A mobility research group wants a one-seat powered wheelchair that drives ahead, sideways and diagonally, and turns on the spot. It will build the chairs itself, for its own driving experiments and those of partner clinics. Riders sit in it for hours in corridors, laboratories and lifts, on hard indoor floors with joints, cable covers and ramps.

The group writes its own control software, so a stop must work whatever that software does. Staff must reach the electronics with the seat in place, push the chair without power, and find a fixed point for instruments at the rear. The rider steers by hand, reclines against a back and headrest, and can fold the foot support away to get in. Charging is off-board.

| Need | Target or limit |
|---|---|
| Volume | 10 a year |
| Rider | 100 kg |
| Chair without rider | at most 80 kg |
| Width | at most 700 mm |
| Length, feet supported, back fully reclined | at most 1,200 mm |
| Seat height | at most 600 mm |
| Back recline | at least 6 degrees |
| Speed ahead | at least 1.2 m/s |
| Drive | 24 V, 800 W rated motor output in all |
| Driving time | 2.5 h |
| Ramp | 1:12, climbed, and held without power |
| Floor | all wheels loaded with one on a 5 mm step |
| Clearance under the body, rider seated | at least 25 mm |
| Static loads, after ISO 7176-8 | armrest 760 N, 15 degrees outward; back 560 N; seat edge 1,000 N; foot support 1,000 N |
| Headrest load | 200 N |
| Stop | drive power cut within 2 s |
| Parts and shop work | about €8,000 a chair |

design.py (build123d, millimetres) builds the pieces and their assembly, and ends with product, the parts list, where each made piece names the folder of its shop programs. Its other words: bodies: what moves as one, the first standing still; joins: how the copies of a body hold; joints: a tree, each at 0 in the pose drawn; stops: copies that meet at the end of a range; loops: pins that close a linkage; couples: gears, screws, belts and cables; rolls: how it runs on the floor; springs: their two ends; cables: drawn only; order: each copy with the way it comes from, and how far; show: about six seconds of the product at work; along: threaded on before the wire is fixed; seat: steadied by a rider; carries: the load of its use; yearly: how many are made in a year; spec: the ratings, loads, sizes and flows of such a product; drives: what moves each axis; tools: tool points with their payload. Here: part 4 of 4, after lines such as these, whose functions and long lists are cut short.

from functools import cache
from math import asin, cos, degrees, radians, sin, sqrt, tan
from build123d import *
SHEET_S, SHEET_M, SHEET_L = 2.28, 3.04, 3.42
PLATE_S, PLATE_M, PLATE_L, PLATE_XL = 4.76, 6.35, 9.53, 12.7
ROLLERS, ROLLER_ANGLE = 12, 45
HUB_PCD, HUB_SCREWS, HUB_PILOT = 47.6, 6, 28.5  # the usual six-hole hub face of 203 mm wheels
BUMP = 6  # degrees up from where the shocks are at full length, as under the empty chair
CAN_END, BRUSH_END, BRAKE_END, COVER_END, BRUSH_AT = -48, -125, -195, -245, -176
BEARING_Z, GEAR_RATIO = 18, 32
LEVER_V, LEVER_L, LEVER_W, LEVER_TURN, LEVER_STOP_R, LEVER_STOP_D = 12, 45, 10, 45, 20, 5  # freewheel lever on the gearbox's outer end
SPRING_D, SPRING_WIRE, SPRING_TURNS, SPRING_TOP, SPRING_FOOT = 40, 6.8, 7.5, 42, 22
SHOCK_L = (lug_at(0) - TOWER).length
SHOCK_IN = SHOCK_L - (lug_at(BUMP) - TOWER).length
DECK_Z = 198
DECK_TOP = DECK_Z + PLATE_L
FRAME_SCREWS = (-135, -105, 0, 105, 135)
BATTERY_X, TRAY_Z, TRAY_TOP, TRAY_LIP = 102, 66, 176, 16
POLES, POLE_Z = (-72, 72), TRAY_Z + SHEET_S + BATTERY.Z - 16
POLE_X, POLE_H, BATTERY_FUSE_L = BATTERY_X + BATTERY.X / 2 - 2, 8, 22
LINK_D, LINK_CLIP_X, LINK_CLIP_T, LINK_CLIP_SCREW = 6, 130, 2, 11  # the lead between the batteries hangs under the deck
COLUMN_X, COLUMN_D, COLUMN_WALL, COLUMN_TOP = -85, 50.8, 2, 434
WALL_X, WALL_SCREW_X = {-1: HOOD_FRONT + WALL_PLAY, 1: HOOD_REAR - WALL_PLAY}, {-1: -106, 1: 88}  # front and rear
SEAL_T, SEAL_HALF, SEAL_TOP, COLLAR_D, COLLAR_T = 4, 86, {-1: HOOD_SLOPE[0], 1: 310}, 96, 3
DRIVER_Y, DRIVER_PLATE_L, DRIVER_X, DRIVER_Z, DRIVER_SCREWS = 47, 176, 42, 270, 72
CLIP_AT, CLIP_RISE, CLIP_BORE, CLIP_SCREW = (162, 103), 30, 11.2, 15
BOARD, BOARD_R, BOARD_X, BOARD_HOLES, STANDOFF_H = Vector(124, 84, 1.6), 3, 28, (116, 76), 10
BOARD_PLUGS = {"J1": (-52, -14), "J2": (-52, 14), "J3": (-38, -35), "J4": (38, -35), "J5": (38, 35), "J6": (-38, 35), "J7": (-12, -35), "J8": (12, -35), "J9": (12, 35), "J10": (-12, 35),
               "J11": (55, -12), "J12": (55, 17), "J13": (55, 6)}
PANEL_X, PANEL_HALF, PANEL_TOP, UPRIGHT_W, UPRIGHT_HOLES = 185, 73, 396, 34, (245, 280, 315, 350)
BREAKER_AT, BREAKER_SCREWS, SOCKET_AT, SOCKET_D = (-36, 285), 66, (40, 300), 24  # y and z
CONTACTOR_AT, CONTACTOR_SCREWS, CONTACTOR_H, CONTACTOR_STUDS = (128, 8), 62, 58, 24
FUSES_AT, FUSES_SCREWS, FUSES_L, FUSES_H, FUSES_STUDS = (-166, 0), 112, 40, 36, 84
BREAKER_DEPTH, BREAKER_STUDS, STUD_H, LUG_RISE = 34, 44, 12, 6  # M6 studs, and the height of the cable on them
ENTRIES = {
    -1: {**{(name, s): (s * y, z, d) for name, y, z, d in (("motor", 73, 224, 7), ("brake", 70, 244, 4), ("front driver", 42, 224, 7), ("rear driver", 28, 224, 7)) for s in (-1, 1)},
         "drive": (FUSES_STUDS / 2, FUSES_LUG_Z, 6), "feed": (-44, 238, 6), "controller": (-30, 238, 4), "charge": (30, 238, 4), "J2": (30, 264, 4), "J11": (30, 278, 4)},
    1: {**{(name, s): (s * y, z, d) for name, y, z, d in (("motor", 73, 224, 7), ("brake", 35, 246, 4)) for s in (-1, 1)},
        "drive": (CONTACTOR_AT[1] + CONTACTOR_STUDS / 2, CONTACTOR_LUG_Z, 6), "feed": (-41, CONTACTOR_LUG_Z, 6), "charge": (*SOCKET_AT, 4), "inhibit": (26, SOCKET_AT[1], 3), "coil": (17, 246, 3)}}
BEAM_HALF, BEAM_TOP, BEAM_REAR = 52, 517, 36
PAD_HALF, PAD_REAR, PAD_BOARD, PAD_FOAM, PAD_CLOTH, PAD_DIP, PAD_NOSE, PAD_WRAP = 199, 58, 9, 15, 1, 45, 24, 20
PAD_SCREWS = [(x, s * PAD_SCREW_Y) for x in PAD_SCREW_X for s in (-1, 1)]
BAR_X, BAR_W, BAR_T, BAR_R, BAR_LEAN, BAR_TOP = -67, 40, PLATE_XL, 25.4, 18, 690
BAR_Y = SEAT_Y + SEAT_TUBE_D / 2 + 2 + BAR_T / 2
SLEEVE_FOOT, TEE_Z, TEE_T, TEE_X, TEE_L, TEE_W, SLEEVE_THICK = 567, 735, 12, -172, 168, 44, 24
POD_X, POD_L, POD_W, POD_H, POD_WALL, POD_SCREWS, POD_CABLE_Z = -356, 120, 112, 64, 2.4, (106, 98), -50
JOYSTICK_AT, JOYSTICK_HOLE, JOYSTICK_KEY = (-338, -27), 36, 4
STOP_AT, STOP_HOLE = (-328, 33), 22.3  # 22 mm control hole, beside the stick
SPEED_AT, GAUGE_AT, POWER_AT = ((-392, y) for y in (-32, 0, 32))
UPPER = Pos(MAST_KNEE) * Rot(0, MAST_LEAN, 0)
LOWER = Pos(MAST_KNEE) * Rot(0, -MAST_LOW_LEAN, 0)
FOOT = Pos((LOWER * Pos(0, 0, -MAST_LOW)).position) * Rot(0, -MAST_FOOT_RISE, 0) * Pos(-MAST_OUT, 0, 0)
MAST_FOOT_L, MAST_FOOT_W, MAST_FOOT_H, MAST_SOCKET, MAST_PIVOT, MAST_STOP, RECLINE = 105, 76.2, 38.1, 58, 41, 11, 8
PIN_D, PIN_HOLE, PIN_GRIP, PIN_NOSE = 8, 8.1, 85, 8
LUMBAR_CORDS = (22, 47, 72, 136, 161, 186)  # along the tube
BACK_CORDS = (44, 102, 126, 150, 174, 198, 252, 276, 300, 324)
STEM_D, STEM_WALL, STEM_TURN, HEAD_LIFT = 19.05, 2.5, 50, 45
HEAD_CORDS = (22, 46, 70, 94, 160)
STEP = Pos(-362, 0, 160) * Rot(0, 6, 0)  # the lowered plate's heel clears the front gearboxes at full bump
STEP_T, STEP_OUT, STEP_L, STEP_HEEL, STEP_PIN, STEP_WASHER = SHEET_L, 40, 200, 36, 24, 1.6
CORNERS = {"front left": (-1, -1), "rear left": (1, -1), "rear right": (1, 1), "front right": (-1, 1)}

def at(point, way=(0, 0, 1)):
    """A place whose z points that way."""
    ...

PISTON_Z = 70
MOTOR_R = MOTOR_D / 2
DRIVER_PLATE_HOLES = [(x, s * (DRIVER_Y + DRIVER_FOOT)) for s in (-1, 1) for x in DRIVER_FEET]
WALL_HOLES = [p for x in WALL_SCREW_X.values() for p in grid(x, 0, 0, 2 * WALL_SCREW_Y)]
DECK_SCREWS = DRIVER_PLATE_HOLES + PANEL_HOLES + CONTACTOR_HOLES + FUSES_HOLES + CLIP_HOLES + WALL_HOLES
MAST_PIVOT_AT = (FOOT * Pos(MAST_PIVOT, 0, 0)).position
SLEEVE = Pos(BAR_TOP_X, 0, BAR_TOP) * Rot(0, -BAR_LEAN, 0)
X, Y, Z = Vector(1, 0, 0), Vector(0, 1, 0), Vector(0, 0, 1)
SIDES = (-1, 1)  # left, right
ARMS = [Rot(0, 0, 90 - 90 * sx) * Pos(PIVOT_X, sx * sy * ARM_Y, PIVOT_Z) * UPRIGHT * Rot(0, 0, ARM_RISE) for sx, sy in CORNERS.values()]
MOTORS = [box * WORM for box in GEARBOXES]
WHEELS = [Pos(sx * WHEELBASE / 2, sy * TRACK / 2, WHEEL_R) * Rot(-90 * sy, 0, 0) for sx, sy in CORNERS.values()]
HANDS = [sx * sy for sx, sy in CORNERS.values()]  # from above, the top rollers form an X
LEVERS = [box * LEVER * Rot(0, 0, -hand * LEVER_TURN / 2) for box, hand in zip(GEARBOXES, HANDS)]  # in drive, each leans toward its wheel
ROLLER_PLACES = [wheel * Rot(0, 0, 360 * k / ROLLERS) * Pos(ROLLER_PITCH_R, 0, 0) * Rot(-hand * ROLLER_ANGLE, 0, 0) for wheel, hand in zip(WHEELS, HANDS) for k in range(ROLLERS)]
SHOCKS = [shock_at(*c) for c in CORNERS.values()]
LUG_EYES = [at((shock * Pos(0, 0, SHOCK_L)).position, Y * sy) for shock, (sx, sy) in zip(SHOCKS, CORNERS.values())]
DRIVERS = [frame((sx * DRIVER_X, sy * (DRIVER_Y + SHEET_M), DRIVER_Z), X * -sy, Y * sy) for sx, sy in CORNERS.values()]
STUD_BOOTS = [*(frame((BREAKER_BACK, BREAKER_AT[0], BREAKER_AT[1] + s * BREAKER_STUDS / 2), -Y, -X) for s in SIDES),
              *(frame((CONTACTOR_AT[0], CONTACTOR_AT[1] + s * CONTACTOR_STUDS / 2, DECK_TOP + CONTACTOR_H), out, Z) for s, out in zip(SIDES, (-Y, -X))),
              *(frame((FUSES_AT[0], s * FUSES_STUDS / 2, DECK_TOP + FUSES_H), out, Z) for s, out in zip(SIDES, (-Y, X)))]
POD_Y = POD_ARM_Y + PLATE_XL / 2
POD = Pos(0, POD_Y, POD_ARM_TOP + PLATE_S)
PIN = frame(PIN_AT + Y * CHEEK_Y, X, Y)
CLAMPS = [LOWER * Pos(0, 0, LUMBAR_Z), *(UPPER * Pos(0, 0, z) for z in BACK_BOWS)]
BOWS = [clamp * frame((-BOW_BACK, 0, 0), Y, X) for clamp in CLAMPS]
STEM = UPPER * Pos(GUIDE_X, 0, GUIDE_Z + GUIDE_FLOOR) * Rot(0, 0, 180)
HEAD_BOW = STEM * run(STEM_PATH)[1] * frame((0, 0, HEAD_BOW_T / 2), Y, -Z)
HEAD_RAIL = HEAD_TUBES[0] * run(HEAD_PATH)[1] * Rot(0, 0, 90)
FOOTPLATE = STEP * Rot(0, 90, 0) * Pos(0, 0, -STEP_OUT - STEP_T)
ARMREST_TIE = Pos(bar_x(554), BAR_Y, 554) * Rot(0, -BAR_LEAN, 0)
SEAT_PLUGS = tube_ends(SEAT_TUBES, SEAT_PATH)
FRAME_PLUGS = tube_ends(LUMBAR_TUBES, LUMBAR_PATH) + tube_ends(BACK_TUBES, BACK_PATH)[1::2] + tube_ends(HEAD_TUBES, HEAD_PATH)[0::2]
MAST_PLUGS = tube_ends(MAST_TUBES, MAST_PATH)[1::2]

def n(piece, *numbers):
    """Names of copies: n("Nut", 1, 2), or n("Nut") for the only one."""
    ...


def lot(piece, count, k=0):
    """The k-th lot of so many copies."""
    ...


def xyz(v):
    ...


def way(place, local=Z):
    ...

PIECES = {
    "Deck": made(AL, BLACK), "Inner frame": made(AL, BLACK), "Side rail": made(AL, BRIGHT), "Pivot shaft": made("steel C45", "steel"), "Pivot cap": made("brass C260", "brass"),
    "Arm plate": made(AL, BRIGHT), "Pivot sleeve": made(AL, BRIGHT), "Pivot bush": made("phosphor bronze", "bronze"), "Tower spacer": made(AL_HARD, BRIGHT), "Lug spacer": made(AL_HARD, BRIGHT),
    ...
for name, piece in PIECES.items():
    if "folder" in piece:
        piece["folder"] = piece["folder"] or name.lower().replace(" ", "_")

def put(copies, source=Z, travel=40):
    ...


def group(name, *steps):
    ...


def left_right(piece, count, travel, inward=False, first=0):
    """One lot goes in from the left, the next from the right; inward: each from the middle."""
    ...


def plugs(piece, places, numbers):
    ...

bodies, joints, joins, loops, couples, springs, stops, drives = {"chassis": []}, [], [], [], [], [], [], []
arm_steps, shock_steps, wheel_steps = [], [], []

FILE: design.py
for k, (corner, (sx, sy)) in enumerate(CORNERS.items()):
    one, two = (lambda *pieces: [f"{p}-{k + 1}" for p in pieces]), (lambda *pieces: [c for p in pieces for c in lot(p, 2, k)])
    arm, wheel, motor, shock, rod, lever = (f"{corner} {part}" for part in ("arm", "wheel", "motor", "shock", "shock rod", "freewheel lever"))
    out, across = Y * sy, way(ARMS[k])
    plates, stars = two("Arm plate"), lot("Right hand star plate" if HANDS[k] > 0 else "Left hand star plate", 2, k // 2)
    gearmotor = one("Gearbox case", "Shaft seal", "Gearbox cap", "Motor stator", "Brush housing", "Motor brake", "Motor encoder", "Brake cover") + two("Output bearing outer ring", "Armature bearing", "Motor brush")
    output = one("Output shaft") + two("Output bearing inner ring")
    bodies[arm] = plates + gearmotor + one("Pivot sleeve", "Lug bolt", "Lug nut") + two("Pivot bush", "Lug spacer") + lot("Gearbox screw", 8, k)
    bodies[wheel] = (output + stars + one("Wheel hub", "Wheel key", "Axle washer", "Axle screw", "Wheel drum") + lot("Hub screw", HUB_SCREWS, k) + lot("Hub spacer", HUB_SCREWS, k)
                     + lot("Roller sleeve", ROLLERS, k) + lot("Roller axle", ROLLERS, k) + lot("Roller nut", ROLLERS, k))
    bodies[motor], bodies[shock], bodies[rod], bodies[lever] = one("Motor armature"), one("Shock body", "Shock spring"), one("Shock rod", "Bump stop"), one("Freewheel lever")
    joints += [
        {"name": arm, "type": "hinge", "on": "chassis", "moves": arm, "at": xyz(ARMS[k]), "axis": [0, -sx, 0], "range": [0, BUMP], "holds_by": "load"},
        {"name": wheel, "type": "hinge", "on": arm, "moves": wheel, "at": xyz(WHEELS[k]), "axis": [0, -1, 0]},
        {"name": motor, "type": "hinge", "on": arm, "moves": motor, "at": xyz(MOTORS[k]), "axis": xyz(way(MOTORS[k]))},
        {"name": lever, "type": "hinge", "on": arm, "moves": lever, "at": xyz(LEVERS[k]), "axis": xyz(way(LEVERS[k]) * HANDS[k]), "range": [0, LEVER_TURN], "holds_by": one("Freewheel lever", "Gearbox case")},
        {"name": shock, "type": "hinge", "on": "chassis", "moves": shock, "at": xyz(SHOCKS[k]), "axis": [0, 1, 0]},
        {"name": rod, "type": "slide", "on": shock, "moves": rod, "at": xyz(SHOCKS[k] * Pos(0, 0, PISTON_Z)), "axis": xyz(way(SHOCKS[k])), "range": [-SHOCK_IN, 0]}]
    loops += [{"between": [rod, arm], "at": xyz(LUG_EYES[k]), "axis": [0, 1, 0]}]
    springs += [{"copy": one("Shock spring")[0], "from": [shock, xyz(SHOCKS[k] * Pos(0, 0, SPRING_TOP))], "to": [rod, xyz(SHOCKS[k] * Pos(0, 0, SHOCK_L - SPRING_FOOT))]}]
    stops += [{"joint": arm, "at": 0, "between": one("Shock rod", "Shock body")}, {"joint": arm, "at": BUMP, "between": one("Bump stop", "Shock body")},
              *({"joint": lever, "at": end, "between": one("Freewheel lever", "Gearbox case")} for end in (0, LEVER_TURN))]
    couples += [{"follows": motor, "drive": wheel, "ratio": GEAR_RATIO * sy, "between": one("Motor armature", "Output shaft"), "unit": True}]
    # Estimates for such a gearmotor. 0.45 N m at the motor, 32:1, 65% in the worm: 9 N m at 130 rpm, or 1.38 m/s; the brake holds 16 N m at the wheel
    drives += [{"joint": wheel, "by": one("Motor stator", "Motor armature"), "rated": 9, "peak": 20, "speed": 780, "brake": True}]
    joins += [[one("Pivot sleeve")[0], c, "press"] for c in plates + two("Pivot bush")]
    arm_steps += [
        group(arm, put(one("Pivot sleeve")), put(plates[:1], -across, 20), put(plates[1:], across, 20), put(two("Pivot bush")[:1], -across, 25), put(two("Pivot bush")[1:], across, 25),
              put(gearmotor + output + one("Motor armature", "Freewheel lever"), -way(ARMS[k], Y), 120), put(lot("Gearbox screw", 4, 2 * k), -across, 20), put(lot("Gearbox screw", 4, 2 * k + 1), across, 20)),
        put([f"@{arm}"], out, 120)]
    shock_steps += [
        group(shock, put(one("Shock body", "Shock rod", "Shock spring", "Bump stop")), put(two("Tower spacer", "Lug spacer")[0::2], out, 20), put(two("Tower spacer", "Lug spacer")[1::2], -out, 20)),
        put([f"@{shock}"], Z, 90), put(one("Tower bolt", "Lug bolt"), out, 125), put(one("Tower nut", "Lug nut"), -out, 12)]
    rollers = []
    for i in range(k * ROLLERS, (k + 1) * ROLLERS):
        roller, axis = f"{corner} roller {i % ROLLERS + 1}", way(ROLLER_PLACES[i])
        tyre, core, bushes = n("Roller tyre", i + 1), n("Roller core", i + 1), lot("Roller bush", 2, i)
        bodies[roller] = tyre + core + bushes
        joints += [{"name": roller, "type": "hinge", "on": wheel, "moves": roller, "at": xyz(ROLLER_PLACES[i]), "axis": xyz(axis)}]
        joins += [[*tyre, *core, "overmould"], *([bush, *core, "press"] for bush in bushes)]
        # The tyre is moulded onto its core, not pushed on
        wheel_steps += [group(roller, put(core), put(tyre, axis, 80), put(bushes[:1], axis, 10), put(bushes[1:], -axis, 10), put(n("Roller sleeve", i + 1), axis, 80))]
        rollers += [put([f"@{roller}"], way(ROLLER_PLACES[i], X), 40), put(n("Roller axle", i + 1), axis, 100), put(n("Roller nut", i + 1), -axis, 10)]
    # The hub screws are tightened last, once the twelve sleeves have clocked the star plates to each other.
    wheel_steps += [
        group(wheel, put(one("Wheel hub")), put(stars[1:], out, 90), put(one("Wheel drum"), out, 90), put(lot("Hub spacer", HUB_SCREWS, k), out, 80), put(stars[:1], out, 40),
              put(lot("Hub screw", HUB_SCREWS, k), out, 95), *rollers),
        put(one("Wheel key"), way(WHEELS[k], X), 10), put([f"@{wheel}"], out, 60), put(one("Axle washer"), out, 55), put(one("Axle screw"), out, 70)]

LUMBAR, BACK, HEAD = ([f"{side} {tube} tube-1" for side in ("Left", "Right")] for tube in ("lumbar", "back", "head"))
LUMBAR_ALL, BACK_ALL = len(LUMBAR_CORDS), len(LUMBAR_CORDS) + len(BACK_CORDS)
bodies["mast"] = [*n("Mast foot"), *lot("Mast bolt", 2), *lot("Mast nut", 2), *lot("Mast washer", 4), *lot("Mast tube", 2), *lot("Mast plug", 2), *lot("Mast clamp", 4), *lot("Top mast clamp", 2), *lot("Clamp screw", 6),
                  *lot("Clamp nut", 6), *n("Lumbar bow"), *lot("Back bow", 2), *LUMBAR, *BACK, *lot("Back cord", BACK_ALL), *n("Top rail"), *lot("Top rail screw", 2), *lot("Frame plug", 6),
                  *n("Headrest guide"), *n("Headrest knob")]
bodies["headrest"] = [*n("Headrest stem"), *n("Head bow"), *HEAD, *n("Head rail"), *lot("Head cord", len(HEAD_CORDS)), *n("Frame plug", 7, 8)]
bodies["footplate"], bodies["recline pin"] = n("Footplate"), n("Recline pin")
PIN_OUT = PIN_GRIP + PIN_NOSE + 2
# The mast's two locknuts are only run up snug; the pin carries the back's load, in the pair of holes that lines up at each setting.
joints += [
    {"name": "recline pin", "type": "slide", "on": "chassis", "moves": "recline pin", "at": xyz(PIN), "axis": [0, 1, 0], "range": [0, PIN_OUT], "comes_out": True},
    {"name": "recline", "type": "hinge", "on": "chassis", "moves": "mast", "at": xyz(MAST_PIVOT_AT), "axis": [0, 1, 0], "range": [0, RECLINE], "after": {"recline pin": PIN_OUT},
     "holds_by": ["Recline pin-1", "Mast foot-1"]},
    {"name": "headrest", "type": "slide", "on": "mast", "moves": "headrest", "at": xyz(STEM), "axis": xyz(way(STEM)), "range": [0, HEAD_LIFT], "holds_by": ["Headrest knob-1", "Headrest stem-1"]},
    {"name": "footplate", "type": "hinge", "on": "chassis", "moves": "footplate", "at": xyz(STEP), "axis": [0, -1, 0], "range": [0, 90], "holds_by": ["Friction washer-1", "Footplate-1"]}]
stops += [*({"joint": "recline", "at": end, "between": ["Mast bolt-2", "Seat bracket-1"]} for end in (0, RECLINE)), {"joint": "recline pin", "at": 0, "between": ["Recline pin-1", "Seat bracket-1"]},
          *({"joint": "footplate", "at": end, "between": ["Footplate-1", "Footplate stop pin-1"]} for end in (0, 90)),
          {"joint": "headrest", "at": 0, "between": ["Headrest stem-1", "Headrest guide-1"]}, {"joint": "headrest", "at": HEAD_LIFT, "between": ["Headrest stem-1", "Headrest knob-1"]}]
SEAT_BARS, STRINGERS = ["Front bearer-1", "Rear bearer-1"], ["Left seat stringer-1", "Right seat stringer-1"]
# All welds are TIG fillets. 6061 is bent and welded in the T4 temper, then aged to T6 (8 h at 177 C) before it is coated.
joins += [[a, b, "weld"] for a, others in [
    ("Seat column-1", ["Column flange-1"]), ("Seat socket-1", ["Seat bracket-1"]), ("Seat bracket-1", lot("Bracket gusset", 4)), *((c, SEAT_BARS) for c in ["Seat beam-1", *STRINGERS, *lot("Seat tube", 2)]),
    ("Headrest guide-1", lot("Mast tube", 2)), ("Lumbar bow-1", LUMBAR), *((c, BACK) for c in lot("Back bow", 2)), ("Head bow-1", [*HEAD, "Headrest stem-1"])] for b in others]
# Plugs, boots and the collar are soft, and are pushed home by hand, as is the knob.
joins += [[plug, tube, "press"] for plug, tube in zip(
    lot("Seat tube plug", 4) + lot("Mast plug", 2) + lot("Frame plug", 8) + lot("Terminal boot", 2) + lot("Stud boot", 6) + n("Column collar") + n("Speed knob"),
    n("Seat tube", 1, 1, 2, 2) + lot("Mast tube", 2) + [LUMBAR[k] for k in (0, 0, 1, 1)] + BACK + HEAD + lot("Battery", 2)
    + n("Main breaker", 1, 1) + n("Contactor", 1, 1) + n("Fuse block", 1, 1) + n("Seat column") + n("Speed potentiometer"))]
joins += [[f"Tray nut-{k + 1}", f"Battery tray-{k // 2 % 2 + 1}", "press"] for k in range(8)]
joins += [["Seat foam-1", "Seat board-1", "glue"], ["Seat cover-1", "Seat board-1", "glue"], ["Seat cover-1", "Seat foam-1", "glue"], ["Charge socket-1", "Rear panel-1", "snap"], ["Fuse cover-1", "Fuse block-1", "snap"],
          ["Emergency stop contacts-1", "Emergency stop body-1", "snap"], *([bush, "Deck-1", "snap"] for bush in lot("Cable bush", 2)), ["Armrest tie-1", "Armrest bar-1", "tie"],
          *([tube, "Mast foot-1", "glue"] for tube in lot("Mast tube", 2)), *(["Head rail-1", tube, "glue"] for tube in HEAD),
          ["Front cable seal-1", "Hood front wall-1", "glue"], ["Rear cable seal-1", "Hood rear wall-1", "glue"],
          *([f"Armrest pad-{k}", f"Armrest sleeve-{k}", "glue"] for k in (1, 2)), *([f"Battery strap-{k}", f"Battery-{k}", "tie"] for k in (1, 2)),
          *([f"Battery buffer-{k + 1}", f"Battery tray-{k // 2 % 2 + 1}", "glue"] for k in range(8))]


def clamp_steps(k, halves):
    rear = way(CLAMPS[k], X)
    return [put(halves[:1], -rear, 20), put(halves[1:], rear, 20)]


def clamp_bolts(k):
    rear = way(CLAMPS[k], X)
    return [put(lot("Clamp screw", 2, k), -rear, 67), put(lot("Clamp nut", 2, k), rear, 12)]


MAST_REAR, MAST_TOP, DECK_SCREW_NAMES = way(UPPER, X), way(UPPER), lot("Deck screw", len(DECK_SCREWS))
# Each welded frame is coated before its cords, plugs and screws go in, though one group lists them all
order = [
    put(n("Deck")), *left_right("Inner frame", 1, 20), *left_right("Frame screw", len(FRAME_SCREWS), 20), put(lot("Cable bush", 2)), put(lot("Link clip", 2), -Z, 15), put(lot("Link clip screw", 2), -Z, 12),
    group("column", put(n("Column flange")), put(n("Seat column"))), put(["@column"]), put(lot("Column screw", 4)),
    put(lot("Standoff", 4)), put(n("Controller board")), put(lot("Board screw", 4)),
    group("rear panel", put(n("Rear panel")), put(n("Main breaker"), -X), put(lot("Breaker screw", 2), X, 12), put(n("Stud boot", 1, 2), -X, 15)),
    put(["@rear panel"]), put(lot("Driver plate", 2), Z, 130), put(DECK_SCREW_NAMES[:len(DRIVER_PLATE_HOLES)], Z, 130),
    *(step for k, (sx, sy) in enumerate(CORNERS.values()) for step in (
        {"put": [f"{piece}-{k + 1}" for piece in ("Driver heat sink", "Motor driver", "Driver terminals")], "path": [[sx * DRIVER_X, 0, 0], [0, 0, 110]]}, put(lot("Driver screw", 2, k), Y * sy, 12))),
    put(n("Contactor") + n("Fuse block") + lot("Cable clamp", 4), Z, 130), put(DECK_SCREW_NAMES[len(DRIVER_PLATE_HOLES):-len(WALL_HOLES)], Z, 130),
    put(n("Charge socket"), X, 30), put(n("Stud boot", 3, 4, 5, 6) + n("Fuse cover"), Z, 20),
    put(lot("Post socket", 2)), put(lot("Post socket screw", 2), -Z), put(n("Rear post"), Z, 90), put(n("Post bolt", 2), Y, 55), put(n("Post nut", 2), -Y, 15), put(n("Post set screw", 2), Y, 12),
    *(group(f"tray {k + 1}", put(n("Battery tray", k + 1)), put(lot("Tray nut", 2, k), Y, 5), put(lot("Tray nut", 2, k + 2), -Y, 5),
            put(lot("Battery buffer", 2, k), Y, 10), put(lot("Battery buffer", 2, k + 2), -Y, 10)) for k in range(2)),
    put(["@tray 1"], -Z, 60), put(["@tray 2"], -Z, 60), *left_right("Tray screw", 4, 16), put(lot("Pivot shaft", 2), -Y, 450),
    *arm_steps, *left_right("Side rail", 1, 20), put(n("Pivot cap", 1, 2), -Y), put(n("Pivot cap", 3, 4), Y), *left_right("Pivot screw", 2, 25), *shock_steps,
    *wheel_steps,
    *(step for end, s in zip(("front", "rear"), SIDES) for step in (
        group(f"{end} wall", put(n(f"Hood {end} wall")), put(n(f"{end.title()} cable seal"), X * s, 10)), put([f"@{end} wall"], Z, 240))),
    put(DECK_SCREW_NAMES[-len(WALL_HOLES):], Z, 130),
    # The hood goes on before the seat. For service it comes off under the seat, the lid to the rear and each side up and outward.
    *({"put": [f"{side} hood side-1"], "path": [[0, 0, 104], [0, s * 260, 0]]} for side, s in zip(("Left", "Right"), SIDES)),
    put(n("Hood lid"), X, 64), put(lot("Hood washer", 4), Z, 10), put(lot("Hood screw", 4), Z, 12), put(n("Column collar"), Z, 110),
    group("seat pad", put(n("Seat board")), put(n("Seat foam")), put(n("Seat cover"), Y, 410)),  # the cover is wrapped round the pad, not slid on
    group("joystick", put(n("Joystick panel")), put(n("Joystick") + n("Power button") + n("Battery gauge")), put(n("Emergency stop body") + n("Emergency stop head")), put(n("Speed potentiometer"), -Z),
          put(n("Joystick nut") + n("Emergency stop nut") + n("Power button nut") + n("Battery gauge nut"), -Z), put(n("Potentiometer nut"), Z, 20), put(n("Speed knob"), Z, 20), put(n("Emergency stop contacts"), -Z),
          put(n("Joystick pod"), -Z, 70), put(lot("Pod screw", 4), Z, 16), put(n("Joystick arm"), -Z, 80), put(lot("Panel screw", 2), Z, 20)),
    # The seat is bolted up on the bench, its pad last, and is lowered onto column and post as one.
    group("seat bracket", put(n("Seat bracket")), put(n("Seat socket"), Z, 90), *left_right("Bracket gusset", 2, 40)),
    group("seat", put(n("Seat beam")), put(SEAT_BARS, -Z, 280), put(STRINGERS, Z, 70), put(lot("Seat tube", 2), Z, 240), *plugs("Seat tube plug", SEAT_PLUGS, (1, 2, 3, 4)),
          put(n("Front post"), -Z, 60), put(n("Post screw"), Z, 20), put(lot("Hanger bracket", 2), -Z), put(lot("Hanger bracket screw", 4), Z, 30),
          put(n("Armrest bar"), -Z, 260), put(["@seat bracket"], -Z, 40), put(lot("Seat bolt", 4), -Z, 35), put(lot("Seat nut", 4), Z, 15),
          put(["@seat pad"], Z, 200), put(lot("Seat pad washer", len(PAD_SCREWS)), -Z, 10), put(lot("Seat pad screw", len(PAD_SCREWS)), -Z, 16)),
    put(["@seat"], Z, 200), put(n("Column bolt"), -Y, 105), put(n("Column nut"), Y, 20), put(n("Post bolt", 1), Y, 55), put(n("Post nut", 1), -Y, 15), put(n("Column set screw"), -X, 60), put(n("Post set screw", 1), Y, 12),
    put(lot("Armrest sleeve", 2), way(SLEEVE), 140), put(lot("Armrest key", 2), Y, 10), put(lot("Armrest screw", 2), Y, 20), put(lot("Armrest pad", 2)),
    put(["@joystick"], Y, 120), put(lot("Joystick arm screw", 2), Y, 35),
    *left_right("Footrest hanger", 1, 30, inward=True), *left_right("Hanger screw", 2, 35), put(n("Calf bar"), -X), *left_right("Calf bar cap", 1, 15), *left_right("Calf bar screw", 1, 35),
    *left_right("Friction washer", 1, 10), put(n("Footplate"), -way(STEP, X), 80), *left_right("Friction washer", 1, 10, first=2), *left_right("Footplate washer", 1, 10), *left_right("Disc spring", 1, 10),
    *left_right("Footplate bolt", 1, 45), *left_right("Footplate nut", 1, 15, inward=True), *left_right("Footplate stop pin", 1, 20),
    group("lumbar frame", put(n("Lumbar bow")), put(LUMBAR[:1], -Y), put(LUMBAR[1:], Y), {"put": lot("Back cord", LUMBAR_ALL), "in_place": "threaded"}, *plugs("Frame plug", FRAME_PLUGS, (1, 2, 3, 4))),
    group("back frame", put(BACK[:1]), put(lot("Back bow", 2), Y), put(BACK[1:], Y),
          {"put": lot("Back cord", BACK_ALL)[LUMBAR_ALL:], "in_place": "threaded"}, *plugs("Frame plug", FRAME_PLUGS, (5, 6)), put(n("Top rail"), MAST_TOP), *left_right("Top rail screw", 1, 12, inward=True)),
    group("headrest", put(n("Head bow")), put(HEAD[:1], -Y), put(HEAD[1:], Y), put(n("Headrest stem"), way(HEAD_BOW)), {"put": lot("Head cord", len(HEAD_CORDS)), "in_place": "threaded"},
          *plugs("Frame plug", FRAME_PLUGS, (7, 8)), put(n("Head rail"), way(HEAD_RAIL), 20)),
    group("mast", put(n("Headrest guide")), put(lot("Mast tube", 2), -MAST_REAR), *plugs("Mast plug", MAST_PLUGS, (1, 2)), put(n("Mast foot"), -way(FOOT, X), 65)),
    put(["@mast"], way(FOOT, X), 120), *left_right("Mast washer", 2, 10), put(lot("Mast bolt", 2), -Y, 105), put(lot("Mast nut", 2), Y, 22), put(n("Recline pin"), Y, PIN_OUT),
    *clamp_steps(0, lot("Mast clamp", 2)), put(["@lumbar frame"], -way(LOWER, X), 60), *clamp_bolts(0),
    *clamp_steps(1, lot("Mast clamp", 2, 1)), *clamp_steps(2, lot("Top mast clamp", 2)), {"put": ["@back frame"], "path": [xyz(MAST_REAR * -8), xyz(MAST_TOP * 400)]}, *clamp_bolts(1), *clamp_bolts(2),
    put(["@headrest"], MAST_TOP, 100), put(n("Headrest knob"), MAST_REAR, 20),
    {"put": n("Armrest tie"), "in_place": "tied"},
    # The batteries go in last, and come out again with all other pieces in place.
    *(step for k, s in enumerate((1, -1)) for step in (
        {"put": n("Battery", k + 1), "path": [[0, 0, TRAY_LIP], [s * 180, 0, 0], [0, 0, -75], [s * 300, 0, 0]]}, put(n("Battery fuse", k + 1) + n("Terminal boot", k + 1), X * s, 15))),
    {"put": lot("Battery strap", 2), "in_place": "threaded"},
]


# Supply rails
#   24 V battery: two 12 V 20 Ah blocks in series, an 80 A fuse on each plus pole, 60 A breaker, 6 mm2. It feeds the contactor, the controller (3 A fuse) and the charge socket (7.5 A fuse),
#     so an off-board charger works while the chair is switched off.
#   24 V drive: after the contactor, four 20 A fuses, 2 x 2.5 mm2 to each 30 A driver and on to its motor (11 A rated, 22 A at peak torque).
#   24 V stop loop (J2): from the controller through the rider's power button, which also lights the battery gauge, and both NC contacts of the stop button, to the coil of the controller's relay.
#   24 V run: after that relay; it alone feeds the contactor's coil (0.17 A, J12), the four brakes (0.3 A each) and the converter. When the loop opens, the processor ramps the wheels down in 1 s,
#     as brakes dropped at full speed could pitch the chair on a slope; a capacitor holds the relay for about 1.5 s, and then drives and brakes are cut whatever the processor does.
#   5 V, 0.5 A: the controller's converter; processor, encoders, joystick, speed potentiometer and the power button's ready lamp (J11).
# Each driver takes PWM and direction from the controller (J7 to J10). Each motor's brake, encoder and freewheel switch share a shielded lead (J3 to J6).
# A lever in freewheel, or a charger's plug in the socket (J13), blocks driving.
# Plugs that fit each other's sockets have the same pins: supply JST VH 2-way, stop loop XA 4-way, joystick XA 8-way, motors XH 7-way, drivers XH 3-way, contactor XH 2-way, charger PH 2-way.
def lead(d, finish, *stations):
    """A cable through points, or along the z of places; a name among them says which body carries the stations after it."""
    body, rows = "chassis", []
    for station in stations:
        if isinstance(station, str):
            body = station
        else:
            rows.append((body, Vector(xyz(station)), way(station) if isinstance(station, Location) else None))
    legs = [(b[1] - a[1]).normalized() for a, b in zip(rows, rows[1:])]
    return {"d": d, "finish": finish, "through": [[b, xyz(p), xyz(w or (legs[max(k - 1, 0)] + legs[min(k, len(legs) - 1)]).normalized())] for k, (b, p, w) in enumerate(rows)]}


def laid(d, *corners):
    """The stations of a cable that runs straight from corner to corner, and rounds each at three diameters."""
    points = [Vector(xyz(c)) for c in corners]
    legs = [(b - a).normalized() for a, b in zip(points, points[1:])]
    stations = [at(points[0], legs[0])]
    for p, a, b in zip(points[1:], legs, legs[1:]):
        cut = 3 * d * tan(radians(a.get_angle(b)) / 2)
        stations += [at(p - a * cut, a), at(p + b * cut, b)]
    return stations + [at(points[-1], legs[-1])]


def harness(d, finish, *corners):
    return lead(d, finish, *laid(d, *corners))


def entry(end, key, x):
    """A point in line with a lead's hole in the front or rear wall."""
    return (x, *ENTRIES[end][key][:2])


def into(ref, z):
    """Over a plug of the controller at that height, and down into it."""
    x, y = BOARD_X + BOARD_PLUGS[ref][0], BOARD_PLUGS[ref][1]
    return (x, y, z), (x, y, DECK_TOP + STANDOFF_H + BOARD.Z)


def lug(k, out, aside=0):
    """A point on the line that leaves the k-th stud boot."""
    return (STUD_BOOTS[k] * Pos(out, aside, LUG_RISE)).position


RED, PLAIN = "#b3202c rubber", "black rubber"
FUSE_X, FUSES_BACK, SOCKET_BACK, LINK_Z = POLE_X + BATTERY_FUSE_L, FUSES_AT[0] + FUSES_L / 2, PANEL_X + SHEET_M - 22, DECK_Z - LINK_D / 2 - 1.5
cables = [
    harness(6, RED, (FUSE_X, POLES[0], POLE_Z), (226, POLES[0], POLE_Z), (226, POLES[0], 172), (169, -85, 176), (169, -85, 247), lug(0, 36), lug(0, 3)),
    harness(6, RED, lug(1, 3), lug(1, 38), lug(2, 70, 3.1), lug(2, 2, 3.1)),
    harness(6, RED, lug(3, 3), entry(1, "drive", 14), entry(-1, "drive", -24), lug(5, 3)),
    harness(LINK_D, PLAIN, (POLE_X, POLES[1], POLE_Z), (206, POLES[1], POLE_Z), (206, POLES[1], LINK_Z), (-226, POLES[1], LINK_Z), (-226, POLES[1], POLE_Z), (-FUSE_X, POLES[1], POLE_Z)),
    harness(6, PLAIN, (-POLE_X, POLES[0], POLE_Z), (-215, POLES[0], POLE_Z), (-215, POLES[0], 172), (-168, -85, 176), lug(4, 43), lug(4, 3)),
    harness(6, RED, lug(2, 2, -3.1), lug(2, 37, -3.1), entry(1, "feed", -96), entry(-1, "feed", -120), entry(-1, "feed", FUSES_BACK)),
    harness(4, RED, entry(-1, "controller", FUSES_BACK), entry(-1, "controller", -56), *into("J1", 238)),
    harness(4, PLAIN, entry(1, "charge", SOCKET_BACK), entry(1, "charge", 76), (52, 28, 300), (-18, 28, 300), entry(-1, "charge", -42), entry(-1, "charge", FUSES_BACK)),
    harness(3, PLAIN, (SOCKET_BACK, SOCKET_AT[0] - 5, SOCKET_AT[1]), (150, SOCKET_AT[0] - 5, SOCKET_AT[1]), entry(1, "inhibit", 125), entry(1, "inhibit", 92), *into("J13", 290)),
    harness(3, PLAIN, entry(1, "coil", CONTACTOR_AT[0] - 20), *into("J12", 246)),
]
for k, (corner, (sx, sy)) in enumerate(CORNERS.items()):
    here = lambda *points: [(sx * x, sy * y, z) for x, y, z in points]
    outlet = lambda y: [(MOTORS[k] * Pos(0, rise, BRUSH_END - 14)).position + Y * sy * y for rise in (MOTOR_R - 3, MOTOR_R + 30)]
    clamp = lambda dz: [at(p, -Y * sy) for p in here(*((CLIP_AT[0], CLIP_AT[1] + dy, DECK_TOP + CLIP_RISE + dz) for dy in (6, -6)))]
    terminal = lambda x: here(*((DRIVER_X + x, 73, z) for z in (217, DRIVER_Z - 28)))
    wall, socket, feed = WALL_X[sx] + sx * SEAL_T, (DRIVERS[k] * Pos(20, 20, 24)).position, (f"{corner.split()[0]} driver", sy)
    brake = [entry(-1, ("brake", sy), x) for x in (wall, -122)] + [(-98, sy * 42, 238), (-50, sy * 42, 238)] if sx < 0 else [entry(1, ("brake", sy), wall)]
    lane = [entry(-1, feed, -124), (-101, sy * 64, 220), (-66, sy * 64, 220)] if sx < 0 else [entry(-1, feed, -121), (-96, sy * 56, 220), (-22, sy * 56, 220)]
    cables += [
        lead(7, RED, f"{corner} arm", *outlet(-2.2), *here((122, 156, 222)), "chassis", *clamp(-2.05), *laid(7, entry(sx, ("motor", sy), wall), entry(sx, ("motor", sy), wall - sx * 9), *terminal(12))),
        lead(4, PLAIN, f"{corner} arm", *outlet(3.6), *here((122, 164, 231)), "chassis", *clamp(3.5), *([] if sx < 0 else here((146, 74, 243), (124, 44, 246))), *laid(4, *brake, *into(f"J{k + 3}", brake[-1][2]))),
        harness(7, RED, entry(-1, feed, FUSES_BACK), *lane, *terminal(-12)),
        harness(3, PLAIN, socket, socket + Y * sy * 11, *here((60, 85, 319.5), (60, 35, 319.5)), *into(f"J{k + 7}", 319.5))]


# In the pod, the controls are wired to each other; two leads run from it down the armrest bar and under the seat.
def under(spot, z, dx=0, dy=0):
    return (POD * Pos(spot[0] + dx, spot[1] + dy, z)).position


cables += [
    *(harness(2, finish, under(SPEED_AT, -PLATE_S - 10, 0, dy), under(SPEED_AT, -46, 0, dy), under(JOYSTICK_AT, -46, -10, dy), under(JOYSTICK_AT, -36, -10, dy))
      for finish, dy in ((RED, -6), ("white rubber", -3), (PLAIN, 0))),
    harness(2, PLAIN, under(POWER_AT, -33, 3, -3), under(POWER_AT, -50, 3, -3), under(JOYSTICK_AT, -50, -6, 8), under(JOYSTICK_AT, -36, -6, 8)),
    harness(2, RED, under(POWER_AT, -33, 3, 3), under(POWER_AT, -56, 3, 3), under(STOP_AT, -56, -5), under(STOP_AT, -47, -5)),
    harness(2, RED, under(POWER_AT, -33, -3, -3), under(POWER_AT, -42, -3, -3), under(GAUGE_AT, -42, -3, 3), under(GAUGE_AT, -30, -3, 3)),
    harness(2, PLAIN, under(GAUGE_AT, -30, 4, 0), under(GAUGE_AT, -42, 4, 0), under(STOP_AT, -42, -30, -10), under(STOP_AT, -42, -9.85, -10))]  # the gauge's minus joins its core of the lead here
for ref, dy, start in (("J11", -2.1, [under(JOYSTICK_AT, -36), under(JOYSTICK_AT, POD_CABLE_Z)]), ("J2", 2.1, [under(STOP_AT, -42, 5, -19)])):
    in_tie = [tuple((ARMREST_TIE * Pos(-BAR_W / 2 * cos(radians(BAR_LEAN)) - 2.1, 0, z)).position) for z in (5, -5)]
    route = [(-200, POD_Y - 4, 664), (-156, BAR_Y + 4, 620), (-127, BAR_Y, 574), *in_tie, (-105, BAR_Y + 2, 510), (-102 - dy, 222, 466), (-110 - dy, 190, 444), (-150 - dy, 90, 430)]
    cables += [lead(4, PLAIN, *laid(4, *start, *(under((POD_X + POD_L / 2, dy), POD_CABLE_Z, dx) for dx in (-10, 16))), *((a, b + dy, c) for a, b, c in route),
                    (-198 - 4 * dy, 42, 365), (-184 - 3 * dy, 31, ENTRIES[-1][ref][1] + 26), *laid(4, entry(-1, ref, -152), entry(-1, ref, -62), *into(ref, ENTRIES[-1][ref][1])))]

WHEEL_JOINTS = [f"{corner} wheel" for corner in CORNERS]
product = {
    "name": "Omnidirectional robotic wheelchair on four Mecanum wheels",
    "yearly": 10,
    "pieces": PIECES, "bodies": bodies, "joins": joins, "joints": joints, "stops": stops, "loops": loops, "couples": couples, "springs": springs, "drives": drives, "cables": cables, "order": order,
    "rolls": {"along": [-1, 0, 0], "wheels": [[wheel, *lot("Roller tyre", ROLLERS, k)] for k, wheel in enumerate(WHEEL_JOINTS)]},
    "seat": "Seat cover-1",
    "tools": [{"on": "Seat board-1", "at": [COLUMN_X, 0, BEAM_TOP + PAD_BOARD], "payload_kg": 100}],
    "carries": [{"on": ["Seat board-1"], "newtons": 1000}],
    "show": [
        {"move": {"footplate": 90, "headrest": HEAD_LIFT, "recline pin": PIN_OUT}, "seconds": 0.9},
        {"move": {"recline": RECLINE}, "seconds": 0.4},
        {"move": {"recline": 0}, "seconds": 0.4},
        {"move": {"recline pin": 0}, "seconds": 0.3},
        {"move": {"roll": 500}, "seconds": 1.4},
        {"move": {"front left arm": BUMP, "rear right arm": BUMP}, "seconds": 0.4},
        {"move": {"front left arm": 0, "rear right arm": 0}, "seconds": 0.4},
        {"move": {"roll": 0}, "seconds": 1.4},
        {"move": {"footplate": 0, "headrest": 0, **{f"{corner} freewheel lever": LEVER_TURN for corner in CORNERS}}, "seconds": 0.9}],
    # The loads are those of ISO 7176-8 for a rider of 100 kg: on one armrest, 15 degrees outward; on the back; on the seat's edge; and on the footplate, 100 mm ahead of its pivot.
    "spec": {"grams": 60000, "volts": 24, "watts": 800, "run_hours": 2.5,
             "loads": [{"on": "Armrest sleeve-1", "newtons": 760, "way": xyz((-Z).rotate(Axis.X, -15)), "at": [TEE_X, -BAR_Y, TEE_Z + TEE_T]},
                       {"on": "Back bow-1", "newtons": 560, "way": xyz(MAST_REAR), "at": xyz(BOWS[1])},
                       {"on": "Seat board-1", "newtons": 1000, "way": [0, 0, -1], "at": [-150, -150, BEAM_TOP + PAD_BOARD]},
                       {"joint": "footplate", "newtons": 1000, "at": xyz(FOOTPLATE * Pos(-100, 0, STEP_T))}]},
}
